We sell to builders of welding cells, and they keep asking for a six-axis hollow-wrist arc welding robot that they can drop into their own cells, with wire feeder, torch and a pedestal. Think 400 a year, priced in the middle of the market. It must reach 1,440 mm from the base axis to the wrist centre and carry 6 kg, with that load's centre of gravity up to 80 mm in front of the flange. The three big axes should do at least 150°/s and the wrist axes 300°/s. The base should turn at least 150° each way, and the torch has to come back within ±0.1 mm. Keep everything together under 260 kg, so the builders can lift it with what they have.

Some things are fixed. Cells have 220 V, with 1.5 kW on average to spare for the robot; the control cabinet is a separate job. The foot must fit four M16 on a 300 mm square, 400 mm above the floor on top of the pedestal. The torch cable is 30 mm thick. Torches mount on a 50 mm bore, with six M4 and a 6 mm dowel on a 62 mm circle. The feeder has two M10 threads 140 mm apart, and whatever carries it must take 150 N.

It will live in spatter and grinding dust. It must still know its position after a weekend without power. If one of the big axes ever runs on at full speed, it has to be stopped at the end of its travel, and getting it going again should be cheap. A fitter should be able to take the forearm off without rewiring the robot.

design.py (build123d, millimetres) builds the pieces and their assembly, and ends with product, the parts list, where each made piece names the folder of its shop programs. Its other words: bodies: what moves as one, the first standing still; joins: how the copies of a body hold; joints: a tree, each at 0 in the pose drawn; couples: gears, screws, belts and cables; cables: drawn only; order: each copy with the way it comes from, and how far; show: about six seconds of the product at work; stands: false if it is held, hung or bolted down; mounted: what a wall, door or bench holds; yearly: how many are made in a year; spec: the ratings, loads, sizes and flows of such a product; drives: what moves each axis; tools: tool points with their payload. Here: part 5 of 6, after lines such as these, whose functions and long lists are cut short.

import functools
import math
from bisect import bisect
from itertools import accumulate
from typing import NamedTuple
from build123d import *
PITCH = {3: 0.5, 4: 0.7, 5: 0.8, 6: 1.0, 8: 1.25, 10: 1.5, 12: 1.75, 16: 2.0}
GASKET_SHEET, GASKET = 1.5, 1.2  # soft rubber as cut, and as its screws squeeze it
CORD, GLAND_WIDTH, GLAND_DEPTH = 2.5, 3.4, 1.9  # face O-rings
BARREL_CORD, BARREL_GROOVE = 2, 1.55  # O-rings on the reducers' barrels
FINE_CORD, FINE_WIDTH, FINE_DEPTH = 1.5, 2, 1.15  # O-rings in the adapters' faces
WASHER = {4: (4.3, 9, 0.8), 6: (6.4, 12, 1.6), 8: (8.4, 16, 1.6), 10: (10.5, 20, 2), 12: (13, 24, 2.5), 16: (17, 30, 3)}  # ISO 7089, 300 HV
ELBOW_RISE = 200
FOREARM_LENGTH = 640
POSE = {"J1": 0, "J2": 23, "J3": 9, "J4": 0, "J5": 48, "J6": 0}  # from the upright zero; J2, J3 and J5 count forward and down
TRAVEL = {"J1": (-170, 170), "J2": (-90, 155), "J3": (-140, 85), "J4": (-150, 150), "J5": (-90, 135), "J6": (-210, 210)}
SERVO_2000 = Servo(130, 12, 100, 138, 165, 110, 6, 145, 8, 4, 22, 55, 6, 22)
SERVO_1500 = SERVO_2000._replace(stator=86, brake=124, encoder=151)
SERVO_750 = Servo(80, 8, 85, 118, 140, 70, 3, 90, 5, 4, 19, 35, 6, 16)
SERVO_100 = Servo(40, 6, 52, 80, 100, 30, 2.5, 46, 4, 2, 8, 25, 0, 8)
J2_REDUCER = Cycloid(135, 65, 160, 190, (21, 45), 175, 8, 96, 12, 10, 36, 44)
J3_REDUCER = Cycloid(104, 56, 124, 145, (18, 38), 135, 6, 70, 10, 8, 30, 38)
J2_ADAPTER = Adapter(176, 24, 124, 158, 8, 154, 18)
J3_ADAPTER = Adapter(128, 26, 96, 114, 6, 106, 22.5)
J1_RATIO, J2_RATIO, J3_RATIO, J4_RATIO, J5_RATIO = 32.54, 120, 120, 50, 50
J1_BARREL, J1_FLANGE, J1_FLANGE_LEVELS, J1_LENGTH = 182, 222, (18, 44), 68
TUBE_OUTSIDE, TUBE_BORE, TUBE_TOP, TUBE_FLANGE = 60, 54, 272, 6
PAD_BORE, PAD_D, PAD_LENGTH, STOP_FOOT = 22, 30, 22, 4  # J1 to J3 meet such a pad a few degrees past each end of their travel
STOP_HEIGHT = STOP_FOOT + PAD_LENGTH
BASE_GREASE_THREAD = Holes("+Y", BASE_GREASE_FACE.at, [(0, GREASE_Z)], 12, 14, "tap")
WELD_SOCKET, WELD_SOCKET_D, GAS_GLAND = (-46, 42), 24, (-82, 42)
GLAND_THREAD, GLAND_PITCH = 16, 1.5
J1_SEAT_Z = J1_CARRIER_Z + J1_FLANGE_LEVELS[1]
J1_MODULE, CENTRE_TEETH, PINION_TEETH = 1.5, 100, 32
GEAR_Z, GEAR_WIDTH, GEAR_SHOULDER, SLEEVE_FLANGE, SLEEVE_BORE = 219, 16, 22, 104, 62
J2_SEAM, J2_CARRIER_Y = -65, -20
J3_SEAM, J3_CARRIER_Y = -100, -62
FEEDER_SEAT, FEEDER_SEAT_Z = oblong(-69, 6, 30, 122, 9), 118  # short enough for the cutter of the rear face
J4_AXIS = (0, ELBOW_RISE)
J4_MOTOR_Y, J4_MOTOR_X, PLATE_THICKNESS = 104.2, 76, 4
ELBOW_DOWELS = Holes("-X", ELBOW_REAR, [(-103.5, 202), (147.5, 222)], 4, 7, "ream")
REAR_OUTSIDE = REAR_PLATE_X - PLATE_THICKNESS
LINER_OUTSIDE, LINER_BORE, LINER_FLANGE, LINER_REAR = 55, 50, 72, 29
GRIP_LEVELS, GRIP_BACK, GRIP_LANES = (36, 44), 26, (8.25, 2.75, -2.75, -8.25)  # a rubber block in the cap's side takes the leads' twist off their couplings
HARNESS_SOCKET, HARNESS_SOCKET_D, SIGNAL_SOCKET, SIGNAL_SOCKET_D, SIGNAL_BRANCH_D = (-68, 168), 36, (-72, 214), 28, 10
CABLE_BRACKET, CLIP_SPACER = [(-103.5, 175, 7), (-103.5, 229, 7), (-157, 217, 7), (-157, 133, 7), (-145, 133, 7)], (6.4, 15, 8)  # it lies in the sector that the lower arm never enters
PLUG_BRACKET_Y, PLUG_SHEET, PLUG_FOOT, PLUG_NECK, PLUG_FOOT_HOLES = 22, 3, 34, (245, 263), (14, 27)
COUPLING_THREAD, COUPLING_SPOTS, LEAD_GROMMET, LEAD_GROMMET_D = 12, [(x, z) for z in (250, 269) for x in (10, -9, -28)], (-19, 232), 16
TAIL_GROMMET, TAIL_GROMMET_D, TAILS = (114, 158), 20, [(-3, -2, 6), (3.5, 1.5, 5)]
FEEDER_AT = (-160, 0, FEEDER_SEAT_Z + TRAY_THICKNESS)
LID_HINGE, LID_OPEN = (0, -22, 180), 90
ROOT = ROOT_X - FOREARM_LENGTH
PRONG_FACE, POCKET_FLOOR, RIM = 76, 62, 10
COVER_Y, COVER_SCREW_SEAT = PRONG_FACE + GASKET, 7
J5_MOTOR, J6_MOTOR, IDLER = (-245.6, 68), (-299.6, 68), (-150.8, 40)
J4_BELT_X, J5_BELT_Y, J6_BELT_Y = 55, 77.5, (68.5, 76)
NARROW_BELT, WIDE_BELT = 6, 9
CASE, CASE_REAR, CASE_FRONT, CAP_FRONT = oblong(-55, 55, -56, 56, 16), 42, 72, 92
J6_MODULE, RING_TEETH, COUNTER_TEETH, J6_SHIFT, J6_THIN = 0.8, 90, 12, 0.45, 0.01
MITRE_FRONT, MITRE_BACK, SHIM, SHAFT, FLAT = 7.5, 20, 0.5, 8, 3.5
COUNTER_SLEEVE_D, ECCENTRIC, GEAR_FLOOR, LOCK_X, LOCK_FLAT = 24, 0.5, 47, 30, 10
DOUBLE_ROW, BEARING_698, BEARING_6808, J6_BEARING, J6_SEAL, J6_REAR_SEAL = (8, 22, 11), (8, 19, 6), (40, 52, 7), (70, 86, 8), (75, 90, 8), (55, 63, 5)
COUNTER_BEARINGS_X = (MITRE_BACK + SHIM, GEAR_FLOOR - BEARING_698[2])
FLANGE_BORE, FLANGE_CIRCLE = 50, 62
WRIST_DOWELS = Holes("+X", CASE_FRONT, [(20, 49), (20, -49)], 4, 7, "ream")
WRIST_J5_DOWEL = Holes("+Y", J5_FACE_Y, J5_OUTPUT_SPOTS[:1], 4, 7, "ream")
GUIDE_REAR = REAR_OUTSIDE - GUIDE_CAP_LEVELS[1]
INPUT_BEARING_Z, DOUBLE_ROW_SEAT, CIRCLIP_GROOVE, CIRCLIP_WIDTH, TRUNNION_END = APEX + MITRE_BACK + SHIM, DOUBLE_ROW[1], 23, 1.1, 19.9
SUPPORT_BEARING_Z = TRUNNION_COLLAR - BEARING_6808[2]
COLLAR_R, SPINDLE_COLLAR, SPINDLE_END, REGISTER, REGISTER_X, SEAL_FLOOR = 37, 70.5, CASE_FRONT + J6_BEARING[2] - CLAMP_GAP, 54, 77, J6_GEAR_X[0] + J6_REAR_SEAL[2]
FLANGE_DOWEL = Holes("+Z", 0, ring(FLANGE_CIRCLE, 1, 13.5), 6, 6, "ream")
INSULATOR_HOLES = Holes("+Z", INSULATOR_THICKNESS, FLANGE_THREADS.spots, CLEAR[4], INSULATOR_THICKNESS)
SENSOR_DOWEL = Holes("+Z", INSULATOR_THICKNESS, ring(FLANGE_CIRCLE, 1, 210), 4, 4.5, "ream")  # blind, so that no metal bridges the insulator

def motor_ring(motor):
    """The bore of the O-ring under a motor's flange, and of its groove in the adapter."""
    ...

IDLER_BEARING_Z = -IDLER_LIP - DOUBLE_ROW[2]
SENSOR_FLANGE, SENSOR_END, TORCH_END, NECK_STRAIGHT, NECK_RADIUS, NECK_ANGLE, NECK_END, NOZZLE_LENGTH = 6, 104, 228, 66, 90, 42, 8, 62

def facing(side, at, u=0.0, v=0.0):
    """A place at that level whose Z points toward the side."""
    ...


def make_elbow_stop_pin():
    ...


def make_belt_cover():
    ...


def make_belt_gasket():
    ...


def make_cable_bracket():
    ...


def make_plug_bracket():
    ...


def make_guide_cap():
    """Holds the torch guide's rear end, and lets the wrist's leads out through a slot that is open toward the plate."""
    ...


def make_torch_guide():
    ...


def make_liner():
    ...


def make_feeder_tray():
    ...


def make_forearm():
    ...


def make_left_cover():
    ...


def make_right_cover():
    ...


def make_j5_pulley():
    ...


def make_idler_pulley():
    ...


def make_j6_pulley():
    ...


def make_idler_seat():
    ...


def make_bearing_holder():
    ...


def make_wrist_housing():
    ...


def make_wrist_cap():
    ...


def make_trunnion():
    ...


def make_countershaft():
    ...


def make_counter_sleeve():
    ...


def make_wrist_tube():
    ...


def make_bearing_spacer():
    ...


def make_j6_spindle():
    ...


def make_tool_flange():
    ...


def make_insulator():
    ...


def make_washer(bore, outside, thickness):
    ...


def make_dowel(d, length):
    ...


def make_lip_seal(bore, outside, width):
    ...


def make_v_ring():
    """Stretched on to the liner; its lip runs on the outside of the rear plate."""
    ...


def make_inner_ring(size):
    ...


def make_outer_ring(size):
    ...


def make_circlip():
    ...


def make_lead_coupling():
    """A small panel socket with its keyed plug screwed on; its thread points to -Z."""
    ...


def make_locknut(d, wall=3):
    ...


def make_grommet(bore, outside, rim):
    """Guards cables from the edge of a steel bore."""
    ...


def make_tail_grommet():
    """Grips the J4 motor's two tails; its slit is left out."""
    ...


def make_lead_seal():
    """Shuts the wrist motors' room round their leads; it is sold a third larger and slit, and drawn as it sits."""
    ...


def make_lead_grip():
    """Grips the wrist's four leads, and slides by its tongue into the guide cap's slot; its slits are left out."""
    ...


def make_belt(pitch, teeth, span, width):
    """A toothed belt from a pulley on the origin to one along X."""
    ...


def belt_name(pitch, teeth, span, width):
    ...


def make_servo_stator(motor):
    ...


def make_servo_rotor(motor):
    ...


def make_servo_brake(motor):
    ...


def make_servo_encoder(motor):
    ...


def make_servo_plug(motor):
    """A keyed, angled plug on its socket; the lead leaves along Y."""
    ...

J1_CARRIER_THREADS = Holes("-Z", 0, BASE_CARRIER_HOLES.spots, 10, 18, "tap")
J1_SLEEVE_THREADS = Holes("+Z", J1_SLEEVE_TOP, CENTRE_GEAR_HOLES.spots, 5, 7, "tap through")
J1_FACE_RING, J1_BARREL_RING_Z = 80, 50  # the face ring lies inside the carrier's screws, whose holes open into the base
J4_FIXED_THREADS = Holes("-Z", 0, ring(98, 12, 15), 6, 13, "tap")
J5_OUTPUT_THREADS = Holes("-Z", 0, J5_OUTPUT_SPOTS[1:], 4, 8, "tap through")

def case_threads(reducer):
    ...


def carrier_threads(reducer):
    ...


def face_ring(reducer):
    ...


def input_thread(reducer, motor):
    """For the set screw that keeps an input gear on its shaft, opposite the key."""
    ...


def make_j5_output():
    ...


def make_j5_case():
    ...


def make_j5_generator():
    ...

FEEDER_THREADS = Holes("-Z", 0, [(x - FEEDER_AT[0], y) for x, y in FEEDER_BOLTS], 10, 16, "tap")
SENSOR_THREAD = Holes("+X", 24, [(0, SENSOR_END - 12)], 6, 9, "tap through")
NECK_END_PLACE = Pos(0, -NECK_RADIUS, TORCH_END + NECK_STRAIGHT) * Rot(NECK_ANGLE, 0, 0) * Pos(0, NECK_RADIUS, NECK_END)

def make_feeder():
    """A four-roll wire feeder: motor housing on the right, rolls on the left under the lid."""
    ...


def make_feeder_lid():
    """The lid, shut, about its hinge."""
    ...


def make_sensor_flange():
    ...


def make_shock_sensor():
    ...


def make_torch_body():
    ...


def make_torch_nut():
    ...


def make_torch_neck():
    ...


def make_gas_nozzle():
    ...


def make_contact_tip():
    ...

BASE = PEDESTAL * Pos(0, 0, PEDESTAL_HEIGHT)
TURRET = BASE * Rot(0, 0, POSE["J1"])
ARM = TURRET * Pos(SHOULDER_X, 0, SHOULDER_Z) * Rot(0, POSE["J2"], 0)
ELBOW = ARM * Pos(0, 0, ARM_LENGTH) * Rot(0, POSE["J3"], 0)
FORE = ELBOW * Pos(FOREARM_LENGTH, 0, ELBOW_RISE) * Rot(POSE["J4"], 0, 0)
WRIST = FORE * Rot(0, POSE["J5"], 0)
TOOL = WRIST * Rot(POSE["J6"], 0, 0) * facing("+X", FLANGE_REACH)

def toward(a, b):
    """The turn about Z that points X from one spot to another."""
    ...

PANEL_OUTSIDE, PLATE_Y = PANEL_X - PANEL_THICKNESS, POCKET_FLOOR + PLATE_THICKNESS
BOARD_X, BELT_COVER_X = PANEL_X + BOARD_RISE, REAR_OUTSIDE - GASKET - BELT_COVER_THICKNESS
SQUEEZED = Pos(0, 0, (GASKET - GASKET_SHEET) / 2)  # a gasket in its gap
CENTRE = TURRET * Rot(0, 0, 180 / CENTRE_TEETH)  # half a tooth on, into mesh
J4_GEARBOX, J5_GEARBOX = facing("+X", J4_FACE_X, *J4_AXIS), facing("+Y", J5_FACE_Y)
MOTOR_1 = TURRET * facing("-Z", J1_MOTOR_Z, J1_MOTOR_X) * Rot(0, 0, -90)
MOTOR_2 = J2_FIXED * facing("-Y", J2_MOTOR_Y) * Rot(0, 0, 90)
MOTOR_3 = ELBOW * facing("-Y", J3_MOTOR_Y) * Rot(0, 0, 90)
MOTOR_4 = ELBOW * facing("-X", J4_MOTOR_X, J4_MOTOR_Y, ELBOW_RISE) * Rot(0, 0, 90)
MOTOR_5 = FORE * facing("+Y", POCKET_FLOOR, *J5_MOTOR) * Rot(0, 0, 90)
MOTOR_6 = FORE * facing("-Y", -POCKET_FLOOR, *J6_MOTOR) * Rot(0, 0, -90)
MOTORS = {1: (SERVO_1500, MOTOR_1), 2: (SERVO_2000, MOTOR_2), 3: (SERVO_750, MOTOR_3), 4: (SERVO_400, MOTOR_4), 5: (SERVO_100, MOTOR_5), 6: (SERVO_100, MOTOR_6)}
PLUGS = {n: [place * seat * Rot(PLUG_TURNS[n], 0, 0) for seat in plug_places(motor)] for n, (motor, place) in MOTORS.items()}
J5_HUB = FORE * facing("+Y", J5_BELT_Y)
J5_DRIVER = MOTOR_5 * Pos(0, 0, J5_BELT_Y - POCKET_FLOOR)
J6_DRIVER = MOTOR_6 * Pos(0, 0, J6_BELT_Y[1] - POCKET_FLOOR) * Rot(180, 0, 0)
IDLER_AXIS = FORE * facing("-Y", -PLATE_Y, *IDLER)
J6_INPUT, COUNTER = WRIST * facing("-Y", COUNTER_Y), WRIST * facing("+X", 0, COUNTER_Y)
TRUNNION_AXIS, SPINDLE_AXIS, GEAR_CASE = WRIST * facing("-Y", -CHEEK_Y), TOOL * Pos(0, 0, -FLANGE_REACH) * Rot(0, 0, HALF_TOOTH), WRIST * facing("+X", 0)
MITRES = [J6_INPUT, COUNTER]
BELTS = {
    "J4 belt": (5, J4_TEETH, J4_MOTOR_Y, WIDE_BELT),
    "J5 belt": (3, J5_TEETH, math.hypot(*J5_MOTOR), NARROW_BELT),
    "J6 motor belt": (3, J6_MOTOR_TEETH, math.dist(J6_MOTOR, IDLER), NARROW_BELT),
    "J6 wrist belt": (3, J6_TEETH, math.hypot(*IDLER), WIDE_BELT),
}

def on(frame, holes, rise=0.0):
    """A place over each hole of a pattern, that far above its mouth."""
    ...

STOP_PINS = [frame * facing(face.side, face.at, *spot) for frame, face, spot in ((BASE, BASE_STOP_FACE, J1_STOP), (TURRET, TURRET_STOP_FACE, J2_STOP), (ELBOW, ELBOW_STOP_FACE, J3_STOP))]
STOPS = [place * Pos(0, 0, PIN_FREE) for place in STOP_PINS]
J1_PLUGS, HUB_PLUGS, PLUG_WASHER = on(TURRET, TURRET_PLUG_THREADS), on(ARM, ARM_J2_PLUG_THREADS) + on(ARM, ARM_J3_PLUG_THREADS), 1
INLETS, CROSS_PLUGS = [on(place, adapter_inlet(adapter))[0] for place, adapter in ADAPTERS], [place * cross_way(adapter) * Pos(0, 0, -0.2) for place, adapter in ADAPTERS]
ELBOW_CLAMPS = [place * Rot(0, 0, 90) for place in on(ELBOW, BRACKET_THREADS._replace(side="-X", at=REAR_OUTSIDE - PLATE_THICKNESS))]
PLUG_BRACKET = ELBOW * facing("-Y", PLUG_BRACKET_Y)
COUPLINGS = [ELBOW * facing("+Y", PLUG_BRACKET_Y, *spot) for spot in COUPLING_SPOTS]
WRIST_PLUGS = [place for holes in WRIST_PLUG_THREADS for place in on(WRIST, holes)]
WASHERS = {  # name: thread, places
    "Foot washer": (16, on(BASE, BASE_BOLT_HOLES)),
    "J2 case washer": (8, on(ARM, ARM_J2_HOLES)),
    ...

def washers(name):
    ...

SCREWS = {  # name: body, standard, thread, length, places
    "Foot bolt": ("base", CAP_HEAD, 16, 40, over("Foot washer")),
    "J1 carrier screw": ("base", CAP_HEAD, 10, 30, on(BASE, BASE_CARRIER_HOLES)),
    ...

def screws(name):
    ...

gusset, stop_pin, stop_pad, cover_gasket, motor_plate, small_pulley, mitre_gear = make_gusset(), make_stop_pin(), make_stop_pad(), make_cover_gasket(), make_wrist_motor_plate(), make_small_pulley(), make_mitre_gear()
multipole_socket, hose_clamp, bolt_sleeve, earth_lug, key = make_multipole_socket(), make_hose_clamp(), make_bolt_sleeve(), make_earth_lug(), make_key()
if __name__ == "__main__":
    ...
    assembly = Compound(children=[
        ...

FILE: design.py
        ELBOW * facing("+X", REAR_OUTSIDE - GASKET) * SQUEEZED * make_belt_gasket(),  # Belt gasket-1
        ELBOW * facing("+X", BELT_COVER_X) * make_belt_cover(),  # Belt cover-1
        ELBOW * facing("-X", BELT_COVER_X, *TAIL_GROMMET) * make_tail_grommet(),  # Tail grommet-1
        PLUG_BRACKET * make_plug_bracket(),  # Plug bracket-1
        PLUG_BRACKET * Pos(*LEAD_GROMMET, PLUG_SHEET) * make_grommet(LEAD_GROMMET_D, LEAD_GROMMET_D + 3, 1.6),  # Lead grommet-1
        *[place * make_lead_coupling() for place in COUPLINGS],  # Lead coupling
        *[PLUG_BRACKET * Pos(*spot, PLUG_SHEET) * make_locknut(COUPLING_THREAD, 1.5) for spot in COUPLING_SPOTS],  # Coupling nut
        ELBOW * facing("+X", GUIDE_REAR, *J4_AXIS) * make_torch_guide(),  # Torch guide-1
        ELBOW * facing("-X", REAR_OUTSIDE, *J4_AXIS) * make_guide_cap(),  # Guide cap-1
        ELBOW * facing("-Y", GRIP_LEVELS[1], REAR_OUTSIDE, ELBOW_RISE) * make_lead_grip(),  # Lead grip-1
        ELBOW * facing("+X", REAR_OUTSIDE - PLATE_THICKNESS) * make_cable_bracket(),  # Cable bracket-1
        ELBOW_CLAMPS[0] * make_washer(*CLIP_SPACER),  # Clip spacer-1
        *[place * make_dowel(ELBOW_DOWELS.d, 12) for place in on(ELBOW, ELBOW_DOWELS, -ELBOW_DOWELS.depth)],  # Plate dowel
        ELBOW * Pos(0, 0, FEEDER_SEAT_Z) * make_feeder_tray(),  # Feeder tray-1
        ELBOW * Pos(*FEEDER_AT) * make_feeder(),  # Wire feeder-1
        ELBOW * Pos(*FEEDER_AT) * Pos(*LID_HINGE) * Rot(LID_OPEN, 0, 0) * make_feeder_lid(),  # Feeder lid-1

        FORE * make_forearm(),  # Forearm-1
        FORE * facing("+X", LINER_REAR - FOREARM_LENGTH) * make_liner(),  # Liner-1
        FORE * facing("-X", REAR_OUTSIDE - FOREARM_LENGTH) * make_v_ring(),  # Liner seal-1
        FORE * facing("+X", ROOT + 44) * make_lead_seal(),  # Lead seal-1
        FORE * Pos(0, COVER_Y, 0) * make_left_cover(),  # Left cover-1
        FORE * Pos(0, -COVER_Y, 0) * make_right_cover(),  # Right cover-1
        *[FORE * facing("-Y", y) * SQUEEZED * cover_gasket for y in (COVER_Y, -PRONG_FACE)],  # Cover gasket
        FORE * facing("-Y", PLATE_Y, *J5_MOTOR) * motor_plate,  # Wrist motor plate-1
        FORE * facing("-Y", -POCKET_FLOOR, *J6_MOTOR) * motor_plate,  # Wrist motor plate-2
        MOTOR_5 * make_servo_stator(SERVO_100),  # J5 motor-1
        MOTOR_5 * make_servo_rotor(SERVO_100),  # J5 rotor-1
        MOTOR_5 * make_servo_brake(SERVO_100),  # J5 brake-1
        MOTOR_5 * make_servo_encoder(SERVO_100),  # J5 encoder-1
        *[place * make_servo_plug(SERVO_100) for place in PLUGS[5]],  # J5 plug
        MOTOR_6 * make_servo_stator(SERVO_100),  # J6 motor-1
        MOTOR_6 * make_servo_rotor(SERVO_100),  # J6 rotor-1
        MOTOR_6 * make_servo_brake(SERVO_100),  # J6 brake-1
        MOTOR_6 * make_servo_encoder(SERVO_100),  # J6 encoder-1
        *[place * make_servo_plug(SERVO_100) for place in PLUGS[6]],  # J6 plug
        J5_DRIVER * small_pulley,  # Small pulley-1
        J6_DRIVER * small_pulley,  # Small pulley-2
        J5_HUB * make_j5_pulley(),  # J5 pulley-1
        FORE * facing("-Y", J5_BELT_Y + NARROW_BELT + 0.75, *J5_MOTOR) * toward(J5_MOTOR, (0, 0)) * make_belt(*BELTS["J5 belt"]),  # J5 belt-1
        FORE * J5_GEARBOX * make_j5_case(),  # J5 circular spline-1
        WRIST * J5_GEARBOX * make_j5_output(),  # J5 flexspline-1
        FORE * J5_GEARBOX * make_j5_generator(),  # J5 wave generator-1
        IDLER_AXIS * make_idler_seat(),  # Idler seat-1
        IDLER_AXIS * make_idler_pulley(),  # Idler pulley-1
        IDLER_AXIS * Pos(0, 0, IDLER_BEARING_Z) * make_inner_ring(DOUBLE_ROW),  # Idler bearing inner-1
        IDLER_AXIS * Pos(0, 0, IDLER_BEARING_Z) * make_outer_ring(DOUBLE_ROW),  # Idler bearing outer-1
        IDLER_AXIS * Pos(0, 0, IDLER_BEARING_Z - 1.05) * make_circlip(),  # Idler clip-1
        IDLER_AXIS * Pos(0, 0, IDLER_BEARING_Z - 1) * make_washer(3.2, 10, 1),  # Idler washer-1
        FORE * facing("-Y", -J6_BELT_Y[0] - 0.75, *J6_MOTOR) * toward(J6_MOTOR, IDLER) * make_belt(*BELTS["J6 motor belt"]),  # J6 motor belt-1
        FORE * facing("-Y", -J6_BELT_Y[1] - 0.5, *IDLER) * toward(IDLER, (0, 0)) * make_belt(*BELTS["J6 wrist belt"]),  # J6 wrist belt-1
        FORE * facing("-Y", -POCKET_FLOOR) * make_bearing_holder(),  # Bearing holder-1
        TRUNNION_AXIS * Pos(0, 0, SUPPORT_BEARING_Z) * make_inner_ring(BEARING_6808),  # Support bearing inner-1
        TRUNNION_AXIS * Pos(0, 0, SUPPORT_BEARING_Z) * make_outer_ring(BEARING_6808),  # Support bearing outer-1

        WRIST * make_wrist_housing(),  # Wrist housing-1
        on(WRIST, WRIST_J5_DOWEL, -7)[0] * make_dowel(4, 12),  # Wrist dowel-1
        *[place * make_dowel(4, 12) for place in on(WRIST, WRIST_DOWELS, -7)],  # Wrist dowel
        TRUNNION_AXIS * make_trunnion(),  # Trunnion-1
        TRUNNION_AXIS * Pos(0, 0, INPUT_BEARING_Z) * make_inner_ring(DOUBLE_ROW),  # Input bearing inner-1
        TRUNNION_AXIS * Pos(0, 0, INPUT_BEARING_Z) * make_outer_ring(DOUBLE_ROW),  # Input bearing outer-1
        TRUNNION_AXIS * Pos(0, 0, INPUT_BEARING_Z + DOUBLE_ROW[2] + 0.05) * make_circlip(),  # Input circlip-1
        J6_INPUT * make_j6_pulley(),  # J6 pulley-1
        *[place * mitre_gear for place in MITRES],  # Mitre gear
        *[place * key for place in MITRES],  # Mitre key
        *[place * Pos(0, 0, MITRE_BACK) * make_washer(SHAFT + 0.05, 14, SHIM) for place in MITRES],  # Mitre shim
        *[place * Pos(0, 0, MITRE_FRONT - 1) * make_washer(3.2, 10, 1) for place in MITRES],  # Mitre washer
        COUNTER * make_countershaft(),  # Countershaft-1
        *[COUNTER * Pos(0, 0, z) * make_inner_ring(BEARING_698) for z in COUNTER_BEARINGS_X],  # Counter bearing inner
        *[COUNTER * Pos(0, 0, z) * make_outer_ring(BEARING_698) for z in COUNTER_BEARINGS_X],  # Counter bearing outer
        COUNTER * make_bearing_spacer(),  # Bearing spacer-1
        COUNTER * Pos(0, ECCENTRIC) * make_counter_sleeve(),  # Counter sleeve-1
        GEAR_CASE * make_wrist_tube(),  # Wrist tube-1
        SPINDLE_AXIS * facing("-Z", SEAL_FLOOR) * make_lip_seal(*J6_REAR_SEAL),  # J6 rear seal-1
        *[place * make_washer(6.2, 10, PLUG_WASHER) for place in WRIST_PLUGS],  # Wrist plug ring
        WRIST * make_wrist_cap(),  # Wrist cap-1
        SPINDLE_AXIS * Pos(0, 0, CASE_FRONT) * make_inner_ring(J6_BEARING),  # J6 bearing inner-1
        SPINDLE_AXIS * Pos(0, 0, CASE_FRONT) * make_outer_ring(J6_BEARING),  # J6 bearing outer-1
        WRIST * facing("-X", CAP_FRONT) * make_lip_seal(*J6_SEAL),  # J6 seal-1
        SPINDLE_AXIS * make_j6_spindle(),  # J6 spindle-1
        GEAR_CASE * facing("-Z", CASE_REAR) * make_grommet(FLANGE_BORE, 51.6, 1.6),  # Wrist grommet-1
        TOOL * make_tool_flange(),  # Tool flange-1

        on(TOOL, FLANGE_DOWEL, -6)[0] * make_dowel(6, 12),  # Torch dowel-1
        TOOL * make_insulator(),  # Insulator-1
        on(TOOL, SENSOR_DOWEL, -SENSOR_DOWEL.depth)[0] * make_dowel(SENSOR_DOWEL.d, 10),  # Sensor dowel-1
        *[place * bolt_sleeve for place in on(TOOL, INSULATOR_HOLES, SENSOR_FLANGE)],  # Bolt sleeve
        TOOL * make_sensor_flange(),  # Sensor flange-1
        TOOL * make_shock_sensor(),  # Shock sensor-1
        TOOL * make_torch_body(),  # Torch body-1
        TOOL * make_torch_nut(),  # Torch nut-1
        TOOL * make_torch_neck(),  # Torch neck-1
        TOOL * NECK_END_PLACE * make_gas_nozzle(),  # Gas nozzle-1
        TOOL * NECK_END_PLACE * make_contact_tip(),  # Contact tip-1

        *[place * stop_pin for place in STOP_PINS[:2]],  # Stop pin
        STOP_PINS[2] * make_elbow_stop_pin(),  # Elbow stop pin-1
        *[place * Pos(0, 0, STOP_FOOT) * stop_pad for place in STOPS],  # Stop pad
        *[place * Pos(0, 0, STOP_HEIGHT) * make_washer(*WASHER[12]) for place in STOPS],  # Stop washer
        *[place * make_washer(8.2, 12, PLUG_WASHER) for place in J1_PLUGS + INLETS + HUB_PLUGS],  # Plug ring
        on(BASE, BASE_GREASE_THREAD)[0] * make_washer(12.2, 18, PLUG_WASHER),  # Base plug ring-1
        *washers("Foot washer"),  # Foot washer
        *washers("J2 case washer"),  # J2 case washer
        *washers("J3 case washer"),  # J3 case washer
        *washers("J3 carrier washer"),  # J3 carrier washer
        *washers("J4 spline washer"),  # J4 spline washer
        *washers("Feeder washer"),  # Feeder washer
        *washers("Torch washer"),  # Torch washer
        *screws("Foot bolt"),  # Foot bolt
        *screws("J1 carrier screw"),  # J1 carrier screw
        *screws("Cable tube screw"),  # Cable tube screw
        *screws("J1 stop screw"),  # J1 stop screw
        *screws("Connector plate screw"),  # Connector plate screw
        *screws("Socket screw"),  # Socket screw
        *screws("Board screw"),  # Board screw
        *screws("Battery cover screw"),  # Battery cover screw
        *screws("Earth screw"),  # Earth screw
        *screws("Base earth screw"),  # Base earth screw
        *screws("J1 case screw"),  # J1 case screw
        *screws("Centre gear screw"),  # Centre gear screw
        *screws("Pinion set screw"),  # Pinion set screw
        *screws("J1 motor screw"),  # J1 motor screw
        *screws("J1 grease plug"),  # J1 grease plug
        *screws("J2 grease plug"),  # J2 grease plug
        *screws("J3 grease plug"),  # J3 grease plug
        *screws("J2 cross plug"),  # J2 cross plug
        *screws("J3 cross plug"),  # J3 cross plug
        *screws("Base grease plug"),  # Base grease plug
        *screws("Base clip screw"),  # Base clip screw
        *screws("Base clamp screw"),  # Base clamp screw
        *screws("Turret clamp screw"),  # Turret clamp screw
        *screws("J2 carrier screw"),  # J2 carrier screw
        *screws("J2 adapter screw"),  # J2 adapter screw
        *screws("J2 gear set screw"),  # J2 gear set screw
        *screws("J2 motor screw"),  # J2 motor screw
        *screws("J2 stop screw"),  # J2 stop screw
        *screws("Bundle clip screw"),  # Bundle clip screw
        *screws("J2 case screw"),  # J2 case screw
        *screws("J3 case screw"),  # J3 case screw
        *screws("Hub grease plug"),  # Hub grease plug
        *screws("Hub cover screw"),  # Hub cover screw
        *screws("Hose clamp screw"),  # Hose clamp screw
        *screws("Harness clip screw"),  # Harness clip screw
        *screws("Arm earth screw"),  # Arm earth screw
        *screws("J3 carrier screw"),  # J3 carrier screw
        *screws("J3 adapter screw"),  # J3 adapter screw
        *screws("J3 gear set screw"),  # J3 gear set screw
        *screws("J3 motor screw"),  # J3 motor screw
        *screws("J3 stop screw"),  # J3 stop screw
        *screws("J4 spline screw"),  # J4 spline screw
        *screws("J4 motor screw"),  # J4 motor screw
        *screws("J4 plate screw"),  # J4 plate screw
        *screws("J4 driver set screw"),  # J4 driver set screw
        *screws("J4 pulley set screw"),  # J4 pulley set screw
        *screws("Rear plate screw"),  # Rear plate screw
        *screws("Cable bracket screw"),  # Cable bracket screw
        *screws("Elbow clip screw"),  # Elbow clip screw
        *screws("Elbow clamp screw"),  # Elbow clamp screw
        *screws("Tray clip screw"),  # Tray clip screw
        *screws("Belt cover screw"),  # Belt cover screw
        *screws("Guide cap screw"),  # Guide cap screw
        *screws("Plug bracket screw"),  # Plug bracket screw
        *screws("Guard screw"),  # Guard screw
        *screws("Entry frame screw"),  # Entry frame screw
        *screws("Tray screw"),  # Tray screw
        *screws("Feeder bolt"),  # Feeder bolt
        *screws("J4 output screw"),  # J4 output screw
        *screws("J5 case screw"),  # J5 case screw
        *screws("Bearing holder screw"),  # Bearing holder screw
        *screws("J5 motor screw"),  # J5 motor screw
        *screws("J6 motor screw"),  # J6 motor screw
        *screws("J5 plate screw"),  # J5 plate screw
        *screws("J6 plate screw"),  # J6 plate screw
        *screws("Idler seat screw"),  # Idler seat screw
        *screws("Idler end screw"),  # Idler end screw
        *screws("J5 driver set screw"),  # J5 driver set screw
        *screws("J6 driver set screw"),  # J6 driver set screw
        *screws("J5 pulley set screw"),  # J5 pulley set screw
        *screws("Left cover screw"),  # Left cover screw
        *screws("Right cover screw"),  # Right cover screw
        *screws("J5 output screw"),  # J5 output screw
        *screws("Trunnion screw"),  # Trunnion screw
        *screws("Sleeve set screw"),  # Sleeve set screw
        *screws("Wrist grease plug"),  # Wrist grease plug
        *screws("Wrist cap screw"),  # Wrist cap screw
        *screws("Input mitre screw"),  # Input mitre screw
        *screws("Counter mitre screw"),  # Counter mitre screw
        *screws("Flange screw"),  # Flange screw
        *screws("Torch screw"),  # Torch screw
        *screws("Torch clamp screw"),  # Torch clamp screw
    ])


# The product


def point(frame, *at):
    return [round(v, 3) for v in (frame * Pos(*at)).position]


def heading(frame, *along):
    return [round(v, 5) for v in ((frame * Pos(*along)).position - frame.position).normalized()]


def copies(*names):
    """Copies by name; a screw's or washer's name stands for all of its kind, and (name, count) for so many."""
    counted = [(n, len((SCREWS | WASHERS)[n][-1])) if n in SCREWS | WASHERS else n if isinstance(n, tuple) else (n, 1) for n in names]
    return [n if n.rpartition("-")[2].isdigit() else f"{n}-{k + 1}" for n, count in counted for k in range(count)]


def fastened(body, *names):
    """A body's pieces, with the screws that go with it."""
    return copies(*names, *(name for name, row in SCREWS.items() if row[0] == body))

def threads(*patterns):
    ends = [(h, facing(h.side, h.at, *spot)) for h in patterns for spot in h.spots]
    return [{"male": False, "d": h.d, "pitch": PITCH[h.d], "from": point(place, 0, 0, 0), "to": point(place, 0, 0, -h.depth)} for h, place in ends]


def fine_thread(d, male):
    return [{"male": male, "d": d, "pitch": GLAND_PITCH, "from": [0, 0, 0], "to": [0, 0, -14 if male else 5]}]


def made(folder, material, finish):
    return {"folder": folder, "material": material, "finish": finish}


def bought(name, grams, finish="steel", material="steel", **more):
    return {"bought": name, "grams": grams, "finish": finish, "material": material, **more}


def o_ring(bore, cord):
    return {"bought": f"ORING {bore:g}x{cord:g}", "material": "rubber NBR"}


def servo_pieces(n, rating, grams):
    name = f"AC servo motor {rating}, 24 V holding brake, 17-bit multi-turn encoder, with mating plugs"
    shares = {"motor": (0.56, "black paint"), "rotor": (0.2, "steel"), "brake": (0.18, "black paint"), "encoder": (0.05, "black plastic")}
    plug = bought(name, round(0.003 * MOTORS[n][0].plug ** 3), "dark grey plastic", "PA6")
    return {f"J{n} plug": plug, **{f"J{n} {part}": bought(name, round(grams * share), finish) for part, (share, finish) in shares.items()}}


def servo(n):
    return [f"J{n} motor", f"J{n} brake", f"J{n} encoder", (f"J{n} plug", 2)]


def stop(n):
    return ["Elbow stop pin-1" if n == 3 else f"Stop pin-{n}", f"Stop pad-{n}", f"Stop washer-{n}"]


def mitre(k):
    return [f"Mitre {part}-{k}" for part in ("shim", "key", "gear", "washer")]


def rings(name, count=1):
    return [(f"{name} inner", count), (f"{name} outer", count)]


BLUE, BLACK, BARE = "#0f62c4 paint", "black paint", "aluminium"
# The alloy castings are tempered to T6 before they are milled; the shop has no step for it
CAST_ALLOY, BAR_ALLOY, PLAIN_STEEL, GEAR_STEEL, RUBBER = "aluminium A356", "aluminium 6061-T6", "mild steel S235", "case-hardening steel 16MnCr5", "rubber NBR"
J1_UNIT = "hollow cycloidal reducer with 222 mm flange, 32.54:1, 490 N m, with angular-contact main bearings"
J2_UNIT = "cycloidal reducer with tapped 190 mm flange, 120:1 to the case, 412 N m, with angular-contact main bearings and input gear"
J3_UNIT = "cycloidal reducer with tapped 145 mm flange, 120:1 to the case, 167 N m, with angular-contact main bearings and input gear"
J4_UNIT = "hollow strain wave reducer with 57 mm bore, 50:1, 76 N m, with crossed roller bearing"
J5_UNIT = "strain wave reducer size 17, 50:1, 21 N m, with crossed roller bearing"
FEEDER, TORCH, SENSOR = "four-roll wire feeder 24 V 80 W with friction-hinged lid", "air-cooled MIG torch 350 A for hollow wrists", "torch shock sensor 24 V"

PIECES = {
    "Floor plate": made("floor_plate", PLAIN_STEEL, BLACK),
    "Column": made("column", PLAIN_STEEL, BLACK),
    "Gusset": made("gusset", PLAIN_STEEL, BLACK),
    "Top plate": made("top_plate", PLAIN_STEEL, BLACK),
    "Base": made("base", "ductile iron", BLUE),
    "Cable tube": made("cable_tube", "steel C45", "blackened steel"),
    "Torch guide": made("torch_guide", "acetal (POM)", "white plastic"),
    "Connector plate": made("connector_plate", PLAIN_STEEL, BLUE),
    "Connector gasket": made("connector_gasket", RUBBER, "black rubber"),
    "Battery cover": made("battery_cover", PLAIN_STEEL, BLUE),
    "Battery gasket": made("battery_gasket", RUBBER, "black rubber"),
    "Battery board": made("battery_board", "FR4", "green"),
    "Turret": made("turret", "ductile iron", BLUE),
    "Centre gear": made("centre_gear", GEAR_STEEL, "steel"),
    "J1 pinion": made("j1_pinion", GEAR_STEEL, "steel"),
    "J2 adapter": made("j2_adapter", BAR_ALLOY, BARE),
    "J3 adapter": made("j3_adapter", BAR_ALLOY, BARE),
    "Lower arm": made("lower_arm", CAST_ALLOY, BLUE),
    "Hub cover": made("hub_cover", "ABS", "#0b2f78 plastic"),
    "Elbow": made("elbow", CAST_ALLOY, BLUE),
    "Rear plate": made("rear_plate", BAR_ALLOY, BLUE),
    "Rear gasket": made("rear_gasket", RUBBER, "black rubber"),
    "J4 motor plate": made("j4_motor_plate", PLAIN_STEEL, "zinc steel"),
    "J4 pulley": made("j4_pulley", BAR_ALLOY, BARE),
    "J4 motor pulley": made("j4_motor_pulley", BAR_ALLOY, BARE),
    "Liner": made("liner", "acetal (POM)", "white plastic"),
    "Feeder tray": made("feeder_tray", PLAIN_STEEL, BLACK),
    "Forearm": made("forearm", CAST_ALLOY, BLUE),
    "Left cover": made("left_cover", CAST_ALLOY, BLUE),
    "Right cover": made("right_cover", CAST_ALLOY, BLUE),
    "Cover gasket": made("cover_gasket", RUBBER, "black rubber"),
    "Wrist motor plate": made("wrist_motor_plate", PLAIN_STEEL, "zinc steel"),
    "Small pulley": made("small_pulley", BAR_ALLOY, BARE),
    "J5 pulley": made("j5_pulley", BAR_ALLOY, BARE),
    "Idler pulley": made("idler_pulley", "aluminium 7075-T6", BARE),
    "J6 pulley": made("j6_pulley", "steel C45", "blackened steel"),
    "Idler seat": made("idler_seat", "steel C45", "blackened steel"),
    "Bearing holder": made("bearing_holder", "steel C45", "blackened steel"),
    "Wrist housing": made("wrist_housing", BAR_ALLOY, BLUE),
    "Wrist cap": made("wrist_cap", BAR_ALLOY, BLUE),
    "Trunnion": made("trunnion", "steel C45", "blackened steel"),
    "Countershaft": made("countershaft", GEAR_STEEL, "steel"),
    "Bearing spacer": made("bearing_spacer", "steel C45", "steel"),
    "Counter sleeve": made("counter_sleeve", "steel C45", "steel"),
    "Wrist tube": made("wrist_tube", "steel C45", "steel"),
    "J6 spindle": made("j6_spindle", GEAR_STEEL, "steel"),
    "Tool flange": made("tool_flange", "steel C45", "steel"),
    "Insulator": made("insulator", "phenolic laminate", "black plastic"),
    "Elbow stop pin": made("elbow_stop_pin", "structural steel S355", "blackened steel"),
    "Stop pin": made("stop_pin", "structural steel S355", "blackened steel"),
    "Guide cap": made("guide_cap", "PA12", "black plastic"),
    "Lead guard": made("lead_guard", "PA12", "black plastic"),
    "Belt cover": made("belt_cover", PLAIN_STEEL, BLUE),
    "Belt gasket": made("belt_gasket", RUBBER, "black rubber"),
    "Plug bracket": made("plug_bracket", PLAIN_STEEL, BLACK),
    "Cable bracket": made("cable_bracket", PLAIN_STEEL, BLUE),
    "J1 reducer carrier": bought(J1_UNIT, 8200, threads=threads(J1_CARRIER_THREADS)),
    "J1 reducer case": bought(J1_UNIT, 5800),
    "J1 reducer input": bought(J1_UNIT, 600, threads=threads(J1_SLEEVE_THREADS)),
    "J2 reducer carrier": bought(J2_UNIT, 5400, threads=threads(carrier_threads(J2_REDUCER))),
    "J2 reducer case": bought(J2_UNIT, 3900, threads=threads(case_threads(J2_REDUCER))),
    "J2 input gear": bought(J2_UNIT, 380, threads=threads(input_thread(J2_REDUCER, SERVO_2000))),
    "J3 reducer carrier": bought(J3_UNIT, 2800, threads=threads(carrier_threads(J3_REDUCER))),
    "J3 reducer case": bought(J3_UNIT, 1900, threads=threads(case_threads(J3_REDUCER))),
    "J3 input gear": bought(J3_UNIT, 280, threads=threads(input_thread(J3_REDUCER, SERVO_750))),
    "J4 circular spline": bought(J4_UNIT, 1300, threads=threads(J4_FIXED_THREADS)),
    "J4 flexspline": bought(J4_UNIT, 1900),
    "J4 wave generator": bought(J4_UNIT, 700),
    "J5 circular spline": bought(J5_UNIT, 250),
    "J5 flexspline": bought(J5_UNIT, 170, threads=threads(J5_OUTPUT_THREADS)),
    "J5 wave generator": bought(J5_UNIT, 60),
    **servo_pieces(1, "220 V 1.5 kW, 4.8 N m, shaft with oil seal", 6500),
    **servo_pieces(2, "220 V 2 kW, 6.4 N m, shaft with oil seal", 7800),
    **servo_pieces(3, "220 V 750 W, 2.4 N m, shaft with oil seal", 3000),
    **servo_pieces(4, "220 V 400 W, 1.27 N m", 1600),
    **servo_pieces(5, "220 V 100 W, 0.32 N m", 650),
    **servo_pieces(6, "220 V 100 W, 0.32 N m", 650),
    **{name: bought(belt_name(*belt), 20, "black rubber", "rubber") for name, belt in BELTS.items()},
    **{name: bought("double-row angular-contact ball bearing 30/8-2RS, 8 x 22 x 11", grams) for (name, _), grams in zip(rings("Idler bearing") + rings("Input bearing"), (6, 14, 6, 14))},
    **{name: bought("ball bearing 698 C3, 8 x 19 x 6", grams) for (name, _), grams in zip(rings("Counter bearing"), (2, 5))},
    **{name: bought("ball bearing 6813-2RS", grams) for (name, _), grams in zip(rings("Pulley bearing"), (42, 86))},
    **{name: bought("ball bearing 6814-2RS", grams) for (name, _), grams in zip(rings("Gear bearing"), (44, 92))},
    **{name: bought("ball bearing 6808-2RS", grams) for (name, _), grams in zip(rings("Support bearing"), (12, 21))},
    **{name: bought("crossed roller bearing RA7008", grams) for (name, _), grams in zip(rings("J6 bearing"), (34, 66))},
    "Mitre gear": bought("carburised, lapped mitre gear, module 1, 20 teeth, 8 mm bore with keyway, 2.2 N m", 14),
    "Mitre key": bought("parallel key DIN 6885 A 2x2x10", 0.3),
    "Mitre shim": bought("shim ring DIN 988 8x14, chosen from 0.3 to 0.7", 0.4),
    "Mitre washer": bought("washer 3.2 x 10 x 1", 0.5),
    "Tube seal": bought("shaft seal 60x75x8", 18, "black rubber", RUBBER),
    "J6 seal": bought("shaft seal 75x90x8", 22, "black rubber", RUBBER),
    "J6 rear seal": bought("shaft seal 55x63x5", 5, "black rubber", RUBBER),
    "Liner seal": bought("V-ring seal V-55A", 6, "black rubber", RUBBER),
    "Lead seal": bought("split cable-entry seal for four 4.5 mm leads", 2, "black rubber", "foam"),
    "Plug ring": bought("copper sealing ring DIN 7603 A 8x12", 0.5, "copper", "copper"),
    "Base plug ring": bought("copper sealing ring DIN 7603 A 12x18", 1, "copper", "copper"),
    "Wrist plug ring": bought("copper sealing ring DIN 7603 A 6x10", 0.4, "copper", "copper"),
    "Tube O-ring": o_ring(TUBE_OUTSIDE, CORD),
    "J1 carrier O-ring": o_ring(J1_FACE_RING, CORD),
    "J1 case O-ring": o_ring(J1_BARREL - 3.5, BARREL_CORD),
    "J1 motor O-ring": o_ring(SERVO_1500.pilot, CORD),
    "J2 motor O-ring": o_ring(motor_ring(SERVO_2000), FINE_CORD),
    "J2 carrier O-ring": o_ring(face_ring(J2_REDUCER), CORD),
    "J2 case O-ring": o_ring(J2_REDUCER.barrel - 3.5, BARREL_CORD),
    "J2 adapter O-ring": o_ring(J2_ADAPTER.spigot, CORD),
    "J3 carrier O-ring": o_ring(face_ring(J3_REDUCER), CORD),
    "J3 case O-ring": o_ring(J3_REDUCER.barrel - 3.5, BARREL_CORD),
    "J3 adapter O-ring": o_ring(J3_ADAPTER.spigot, CORD),
    "J3 motor O-ring": o_ring(motor_ring(SERVO_750), FINE_CORD),
    "Stop pad": bought("polyurethane buffer ring 22 x 30 x 22, 90 Shore A", 9, "black rubber", "TPU"),
    "Stop washer": {"bought": "ISO7089 M12"},
    "Tube grommet": bought("ribbed push-in grommet for a 54 mm bore", 4, "black rubber", RUBBER),
    "Wrist grommet": bought("ribbed push-in grommet for a 50 mm bore", 3, "black rubber", RUBBER),
    "Hose clamp": bought("twin clamp DIN 3015-3, 16 and 10 mm", 35, "black plastic", "PA6"),
    "Harness clip": bought("rubber-lined P-clip DIN 3016, 16 mm", 14, "zinc steel"),
    "Bundle clip": bought("rubber-lined P-clip DIN 3016, 26 mm", 19, "zinc steel"),
    "Encoder socket": bought("heavy-duty bulkhead connector 16B with two levers, 72 poles 10 A, encoders and signals", 240, "grey paint", "aluminium"),
    "Power socket": bought("heavy-duty bulkhead connector 16B with two levers, modular: 6 poles 40 A 690 V, 20 poles 16 A 500 V, and earth", 290, "grey paint", "aluminium"),
    "Welding socket": bought("insulated panel socket for welding current, 350 A, with plug", 110, "black plastic", "brass", threads=fine_thread(WELD_SOCKET_D, True)),
    "Welding socket nut": bought("locknut M24x1.5", 12, "brass", "brass", threads=fine_thread(WELD_SOCKET_D, False)),
    "Harness socket": bought("circular bulkhead connector, 24 poles 13 A 500 V, shell on the earth pole, with keyed, angled plug", 130, "black plastic", "aluminium", threads=fine_thread(HARNESS_SOCKET_D, True)),
    "Harness socket nut": bought("toothed earthing locknut M36x1.5", 20, "brass", "brass", threads=fine_thread(HARNESS_SOCKET_D, False)),
    "Signal socket": bought("circular bulkhead connector, 32 poles 5 A 60 V, with keyed, angled plug", 80, "black plastic", "aluminium", threads=fine_thread(SIGNAL_SOCKET_D, True)),
    "Signal socket nut": bought("locknut M28x1.5", 14, "brass", "brass", threads=fine_thread(SIGNAL_SOCKET_D, False)),
    "Gas gland": {"bought": "GLAND M16", "finish": "black plastic"},
    "Entry frame": bought("split cable-entry frame 66 x 24 with slit grommets, IP54", 30, "black plastic", "PA6"),
    "Lead coupling": bought("circular panel connector, 6 poles 8 A 250 V, IP67, with coded screw plug", 22, "black plastic", "PA6", threads=fine_thread(COUPLING_THREAD, True)),
    "Coupling nut": bought("locknut M12x1.5", 3, "brass", "brass", threads=fine_thread(COUPLING_THREAD, False)),
    "Lead grommet": bought("ribbed push-in grommet for a 16 mm bore", 1, "black rubber", RUBBER),
    "Tail grommet": bought("slit push-in grommet for two leads in a 20 mm bore", 3, "black rubber", RUBBER),
    "Lead grip": bought("slit cable-entry grommet for four 4.5 mm leads", 6, "black rubber", RUBBER),
    "Tube plug": bought("split foam cable seal for a 54 mm bore", 4, "black rubber", "foam"),
    "Clamp post": bought("spacer 6.4 x 18 x 45", 78, "blackened steel"),
    "Clip spacer": bought("spacer 6.4 x 15 x 8", 9, "blackened steel"),
    "Conduit coupling": bought("quick-coupling plug of a 10 mm wire conduit", 90, "brass", "brass"),
    "Board spacer": bought("spacer 3.2 x 6 x 20", 3, "brass", "brass"),
    "Earth lug": bought("angled ring terminal M4, 2.5 mm2", 1, "zinc steel", "copper"),
    "Earth washer": bought("serrated washer DIN 6798 M4", 0.2),
    **{name: {"bought": f"ISO7089 M{d}"} for name, (d, _) in WASHERS.items()},
    "Idler washer": bought("washer 3.2 x 10 x 1", 0.5),
    "Idler clip": bought("circlip DIN 472 22x1", 1, "blackened steel", "spring steel", flexible=True),
    "Input circlip": bought("circlip DIN 472 22x1", 1, "blackened steel", "spring steel", flexible=True),
    "Wrist dowel": {"bought": "ISO2338 4x12"},
    "Torch dowel": {"bought": "ISO2338 6x12"},
    "Sensor dowel": {"bought": "ISO2338 4x10"},
    "Plate dowel": {"bought": "ISO2338 4x12"},
    "Base dowel": {"bought": "ISO2338 12x30"},
    "Bolt sleeve": bought("insulating shoulder bush M4, resin-bonded laminate", 0.3, "#b9b37a plastic", "phenolic laminate"),
    "Wire feeder": bought(FEEDER, 4900, "#24272b plastic", "ABS", threads=threads(FEEDER_THREADS)),
    "Feeder lid": bought(FEEDER, 160, "#c0202c plastic", "PC"),
    "Sensor flange": bought(SENSOR, 90, BARE, "aluminium"),
    "Shock sensor": bought(SENSOR, 420, "black plastic", "aluminium", threads=threads(SENSOR_THREAD)),
    "Torch body": bought(TORCH, 520, "chrome", "brass"),
    "Torch nut": bought(TORCH, 90, "copper", "copper"),
    "Torch neck": bought(TORCH, 190, "black rubber", "copper"),
    "Gas nozzle": bought(TORCH, 70, "copper", "copper"),
    "Contact tip": bought(TORCH, 20, "copper", "copper"),
    **{name: {"bought": f"{standard} M{d}x{length}", "finish": "blackened steel"} for name, (_, standard, d, length, _) in SCREWS.items()},
}

TORCH_PIECES = ["Torch body", "Torch nut", "Torch neck", "Gas nozzle", "Contact tip"]
HUB_RINGS = copies(("Plug ring", 5))[3:]
BODIES = {
    "base": fastened("base", "Base"),
    "turret": fastened("turret", "Turret", "J1 reducer case", "J1 case O-ring", "Gear bearing outer", "Tube seal", "J1 motor O-ring", "J2 motor O-ring", "Bundle clip", *servo(1), *servo(2), "J2 reducer carrier", "J2 carrier O-ring", "J2 adapter", "J2 adapter O-ring", *stop(2), ("Plug ring", 2), "Clamp post", "Hose clamp-4"),
    "J1 gear": fastened("J1 gear", "Centre gear", "J1 reducer input", "Gear bearing inner"),
    "J1 rotor": fastened("J1 rotor", "J1 rotor", "J1 pinion"),
    "lower arm": fastened("lower arm", "Lower arm", "J2 reducer case", "J2 case O-ring", "J3 reducer case", "J3 case O-ring", "Hub cover", ("Hose clamp", 2), ("Harness clip", 2), *HUB_RINGS, "Earth washer-3", "Earth lug-3", "J2 case washer", "J3 case washer"),
    "J2 rotor": fastened("J2 rotor", "J2 rotor", "J2 input gear"),
    "elbow": fastened(
        "elbow", "Elbow", "J3 reducer carrier", "J3 carrier O-ring", "J3 adapter", "J3 adapter O-ring", "J3 motor O-ring", *servo(3), *stop(3), "J4 circular spline", "J4 motor plate", *servo(4), "J4 belt",
        "Rear gasket", "Rear plate", "Harness socket", "Harness socket nut", "Signal socket", "Signal socket nut", "Entry frame", ("Plate dowel", 2), "Pulley bearing outer", "J3 carrier washer", "J4 spline washer", "Feeder tray", "Feeder washer", "Wire feeder",
        "Plug ring-3", "Lead guard", "Belt gasket", "Belt cover", "Tail grommet", "Plug bracket", "Lead grommet", ("Lead coupling", 6), ("Coupling nut", 6), "Torch guide", "Guide cap", "Lead grip",
        "Cable bracket", "Clip spacer", "Hose clamp-5", "Harness clip-3", "Harness clip-4", "Harness clip-5",
    ),
    "lid": copies("Feeder lid"),
    "J3 rotor": fastened("J3 rotor", "J3 rotor", "J3 input gear"),
    "J4 input": fastened("J4 input", "J4 wave generator", "J4 pulley", "Pulley bearing inner"),
    "J4 rotor": fastened("J4 rotor", "J4 rotor", "J4 motor pulley"),
    "forearm": fastened(
        "forearm", "Forearm", "J4 flexspline", "Liner", "Liner seal", "Lead seal", "Left cover", "Right cover", ("Cover gasket", 2), ("Wrist motor plate", 2), *servo(5), *servo(6), "J5 belt", "J6 motor belt", "J6 wrist belt",
        "J5 circular spline", "Idler seat", "Idler bearing outer", "Idler clip", "Bearing holder", "Support bearing outer",
    ),
    "J5 input": fastened("J5 input", "J5 wave generator", "J5 pulley"),
    "J5 rotor": fastened("J5 rotor", "J5 rotor", "Small pulley-1"),
    "J6 idler": fastened("J6 idler", "Idler pulley", "Idler bearing inner", "Idler washer"),
    "J6 rotor": fastened("J6 rotor", "J6 rotor", "Small pulley-2"),
    "wrist": fastened(
        "wrist", "Wrist housing", "J5 flexspline", ("Wrist dowel", 3), "Trunnion", "Support bearing inner", "Input bearing outer", "Input circlip", ("Counter bearing outer", 2), "Counter sleeve", "Wrist tube", "Wrist grommet",
        ("Wrist plug ring", 4), "Wrist cap", "J6 bearing outer", "J6 seal",
    ),
    "J6 input": fastened("J6 input", "J6 pulley", *mitre(1), "Input bearing inner"),
    "J6 counter": fastened("J6 counter", "Countershaft", *mitre(2), "Bearing spacer", ("Counter bearing inner", 2)),
    "flange": fastened("flange", "J6 spindle", "J6 rear seal", "J6 bearing inner", "Tool flange", "Torch dowel", "Insulator", "Sensor dowel", ("Bolt sleeve", 6), "Torch washer", "Sensor flange", "Shock sensor", *TORCH_PIECES),
}


def joined(how, *rows):
    """Joins of one kind; a row is a piece, and what is joined to it."""
    return [[copy, *copies(piece), how] for piece, *names in rows for copy in copies(*names)]


JOINS = [
    # MAG fillet welds
    *joined("weld", ("Floor plate", "Column", ("Gusset", 4)), ("Column", "Top plate", ("Gusset", 4)), ("Top plate", ("Gusset", 4))),
    # Bearing rings, dowels, stop pins, tubes and seals' cases
    *joined(
        "press", ("Turret", "Tube seal"), ("Centre gear", "Gear bearing inner"), ("Idler pulley", "Idler bearing inner"),
        ("J6 pulley", "Input bearing inner"), ("Countershaft", ("Counter bearing inner", 2)),
        ("Wrist housing", ("Wrist dowel", 3), "Wrist tube"), ("Wrist cap", "J6 seal"), ("Tool flange", "Torch dowel"), ("Insulator", "Sensor dowel"), ("Top plate", ("Base dowel", 2)), ("Elbow", ("Plate dowel", 2)),
        ("Base", "Stop pin-1"), ("Turret", "Stop pin-2"), ("Elbow", "Elbow stop pin"),
        ("J4 pulley", "Pulley bearing inner"), ("Counter sleeve", ("Counter bearing outer", 2)), ("J6 spindle", "J6 rear seal"), ("Trunnion", "Support bearing inner"),
    ),
    # Rubber that holds by its ribs or its stretch
    *joined("press", ("Cable tube", ("Tube grommet", 2), "Tube plug"), ("Plug bracket", "Lead grommet"), ("Belt cover", "Tail grommet"), ("Wrist tube", "Wrist grommet"), ("Liner", "Liner seal"), ("Forearm", "Lead seal")),
    *joined("snap", ("Idler seat", "Idler clip"), ("Trunnion", "Input circlip")),
]


def hinge(name, on_body, moves, place, axis=(0, 0, 1), **more):
    if name in TRAVEL:
        more["range"] = [end - POSE[name] for end in TRAVEL[name]]
    return {"name": name, "type": "hinge", "on": on_body, "moves": moves, "at": point(place, 0, 0, 0), "axis": heading(place, *axis), **more}


X, Y, Z, BACK, RIGHT, DOWN = (1, 0, 0), (0, 1, 0), (0, 0, 1), (-1, 0, 0), (0, -1, 0), (0, 0, -1)
JOINTS = [
    hinge("J1", "base", "turret", TURRET * Pos(0, 0, J1_SEAT_Z)),
    hinge("J2", "turret", "lower arm", ARM * Pos(0, J2_SEAM, 0), Y),
    hinge("J3", "lower arm", "elbow", ELBOW * Pos(0, J3_SEAM, 0), Y),
    hinge("J4", "elbow", "forearm", FORE * Pos(ROOT, 0, 0), X),
    hinge("J5", "forearm", "wrist", WRIST, Y),
    hinge("J6", "wrist", "flange", TOOL),
    hinge("J1 gear", "turret", "J1 gear", CENTRE * Pos(0, 0, GEAR_Z)),
    hinge("J1 rotor", "turret", "J1 rotor", MOTOR_1, DOWN),
    hinge("J2 rotor", "turret", "J2 rotor", MOTOR_2, DOWN),
    hinge("J3 rotor", "elbow", "J3 rotor", MOTOR_3, DOWN),
    hinge("J4 input", "elbow", "J4 input", ELBOW * J4_GEARBOX),
    hinge("J4 rotor", "elbow", "J4 rotor", MOTOR_4, DOWN),
    hinge("J5 input", "forearm", "J5 input", J5_HUB),
    hinge("J5 rotor", "forearm", "J5 rotor", MOTOR_5),
    hinge("J6 counter", "wrist", "J6 counter", COUNTER * Pos(0, 0, 33)),
    hinge("J6 input", "wrist", "J6 input", J6_INPUT * Pos(0, 0, 26)),
    hinge("J6 idler", "forearm", "J6 idler", IDLER_AXIS),
    hinge("J6 rotor", "forearm", "J6 rotor", MOTOR_6),
    hinge("lid", "elbow", "lid", ELBOW * Pos(*FEEDER_AT) * Pos(*LID_HINGE), X, range=[-LID_OPEN, 0], holds_by=["Feeder lid-1", "Wire feeder-1"]),
]

COUPLES = [
    {"follows": "J1 gear", "drive": "J1", "ratio": -J1_RATIO, "between": ["J1 reducer input-1", "J1 reducer case-1"], "unit": True},
    {"follows": "J1 rotor", "drive": "J1 gear", "ratio": -CENTRE_TEETH / PINION_TEETH, "between": ["J1 pinion-1", "Centre gear-1"]},
    {"follows": "J2 rotor", "drive": "J2", "ratio": -J2_RATIO, "between": ["J2 input gear-1", "J2 reducer case-1"], "unit": True},
    {"follows": "J3 rotor", "drive": "J3", "ratio": J3_RATIO, "between": ["J3 input gear-1", "J3 reducer carrier-1"], "unit": True},
    {"follows": "J4 input", "drive": "J4", "ratio": -J4_RATIO, "between": ["J4 wave generator-1", "J4 flexspline-1"], "unit": True},
    {"follows": "J4 rotor", "drive": "J4 input", "between": ["J4 motor pulley-1", "J4 pulley-1"], "belt": "J4 belt-1"},
    {"follows": "J5 input", "drive": "J5", "ratio": -J5_RATIO, "between": ["J5 wave generator-1", "J5 flexspline-1"], "unit": True},
    {"follows": "J5 rotor", "drive": "J5 input", "between": ["Small pulley-1", "J5 pulley-1"], "belt": "J5 belt-1"},
    {"follows": "J6 counter", "drive": "J6", "ratio": -RING_TEETH / COUNTER_TEETH, "between": ["Countershaft-1", "J6 spindle-1"]},
    {"follows": "J6 input", "drive": "J6 counter", "ratio": -1, "between": ["Mitre gear-1", "Mitre gear-2"]},
    # The J6 pulley lies on the J5 axis, so a turn of J5 turns this belt too, and the controller takes it out ("with" in the drives); the couple leaves that out
    {"follows": "J6 idler", "drive": "J6 input", "between": ["Idler pulley-1", "J6 pulley-1"], "belt": "J6 wrist belt-1"},
    {"follows": "J6 rotor", "drive": "J6 idler", "between": ["Small pulley-2", "Idler pulley-1"], "belt": "J6 motor belt-1"},
]

# Ratings at the joint: the lesser of the reducer's, and the motor's through its gearing at 80 % (70 % through a strain wave gear).
# J2's are those of its size 40E reducer. The rated torque is the mean for its life, and is passed only near full level reach; the controller keeps weight and acceleration together under the peak.
# J6's peak is limited to what its mitre gears bear: 16 N m is 2.13 N m on them, and the brake puts 2.1 N m on them. The wrist's allowed loads are 12, 12 and 6 N m.
DRIVES = [
    {"joint": f"J{n}", "by": [f"J{n} motor-1", f"J{n} rotor-1"], "rated": rated, "peak": peak, "speed": speed, "brake": True, **({"with": "J5"} if n == 6 else {})}
    for n, (rated, peak, speed) in enumerate([(390, 1100, 175), (412, 1029, 175), (167, 410, 185), (65, 195, 330), (18, 44, 360), (8, 16, 600)], 1)
]


def put(frame, side, travel, *names):
    return {"put": [c for n in names for c in ([n] if n[0] == "@" else copies(n))], "from": heading(frame, *side), "travel": travel}


def first(name):
    return {"put": copies(name)}


def group(name, frame, side, travel, *steps):
    """Steps on the bench, and the step that brings the result in."""
    return [{"group": name, "steps": flatten(steps)}, put(frame, side, travel, "@" + name)]


def flatten(steps):
    return [s for step in steps for s in (step if isinstance(step, list) else [step])]


def drive(*names, extra=8):
    """Screws go in along their axes, one step for each direction."""
    steps = []
    for name in names:
        ways = {}
        for copy, place in zip(copies(name), SCREWS[name][4]):
            ways.setdefault(tuple(heading(place, *Z)), []).append(copy)
        steps += [{"put": same, "from": list(along), "travel": SCREWS[name][3] + extra} for along, same in ways.items()]
    return steps


def laid_on(name):
    return {"put": copies(name), "in_place": "wound"}


def bearing(name, k, frame, side, travel):
    return put(frame, side, travel, f"{name} inner-{k}", f"{name} outer-{k}")


def whole_servo(n):
    return {"put": copies(*servo(n), f"J{n} rotor")}


def stop_steps(n, frame, side):
    return [*(put(frame, side, 40, piece) for piece in stop(n)), *drive(f"J{n} stop screw")]


def earth_steps(k, side, frame, screw):
    return [put(frame, side, 20, f"Earth washer-{k}"), put(frame, side, 20, f"Earth lug-{k}"), *drive(screw)]


def mitre_steps(k, screw):
    """Shim, key, gear, washer and end screw go on to a shaft that is in its bearings."""
    shim, key, gear, washer = mitre(k)
    place = MITRES[k - 1]
    into_keyway = {"put": [key], "path": [[round(length * v, 2) for v in heading(place, *side)] for side, length in ((X, 2), (DOWN, 20))]}
    return [put(place, DOWN, 20, shim), into_keyway, put(place, DOWN, 20, gear), put(place, DOWN, 10, washer), *drive(screw)]


def cycloid_steps(n, frame, *washers):
    """The reducer goes in from the arm's side; its carrier screws, the adapter and the motor with its input gear from the other."""
    return [
        *group(f"J{n} reducer", frame, RIGHT, 110, {"put": copies(f"J{n} reducer carrier", f"J{n} reducer case")}, put(frame, Y, 50, f"J{n} carrier O-ring"), put(frame, RIGHT, 30, f"J{n} case O-ring")),
        *(put(frame, Y, 150, name) for name in washers),
        *drive(f"J{n} carrier screw"),
        put(frame, Y, 200, f"J{n} adapter O-ring"),
        *group(f"J{n} plugged adapter", frame, Y, 200, first(f"J{n} adapter"), drive(f"J{n} cross plug"), put(frame, Y, 10, f"Plug ring-{n}"), drive(f"J{n} grease plug")),
        *drive(f"J{n} adapter screw"),
        put(frame, Y, 200, f"J{n} motor O-ring"),
        *group(f"J{n} drive", frame, Y, 200, whole_servo(n), put(frame, RIGHT, 60, f"J{n} input gear"), drive(f"J{n} gear set screw")),
        *drive(f"J{n} motor screw"),
        *stop_steps(n, frame, RIGHT),
    ]


def wrist_motor_steps(n, side):
    k = n - 4
    return [
        *group(f"J{n} drive", FORE, side, 130, whole_servo(n), put(FORE, side, 30, f"Wrist motor plate-{k}"), drive(f"J{n} motor screw"), put(FORE, side, 30, f"Small pulley-{k}"), drive(f"J{n} driver set screw")),
        *drive(f"J{n} plate screw"),
    ]


TURRET_STEPS = [
    first("Turret"),
    put(TURRET, DOWN, 130, "Tube seal"),
    group(
        "J1 reducer", TURRET, DOWN, 110,
        {"put": copies("J1 reducer carrier", "J1 reducer case", "J1 reducer input")},
        put(TURRET, DOWN, 10, "J1 carrier O-ring"),
        put(TURRET, Z, 35, "J1 case O-ring"),
        put(TURRET, Z, 20, "Centre gear"),
        drive("Centre gear screw"),
        bearing("Gear bearing", 1, TURRET, Z, 15),
    ),
    drive("J1 case screw"),
    put(BASE, DOWN, 40, "Base"),
    drive("J1 carrier screw"),
    put(BASE, DOWN, 150, "Tube O-ring"),
    put(BASE, DOWN, 290, "Cable tube"),
    drive("Cable tube screw"),
    earth_steps(2, DOWN, BASE, "Base earth screw"),
    put(BASE, DOWN, 160, "Tube plug"),
    put(BASE, DOWN, 140, "Tube grommet-2", "Bundle clip-2", "Hose clamp-3"),
    drive("Base clip screw", "Base clamp screw"),
    put(BASE, Z, 25, "Tube grommet"),
]
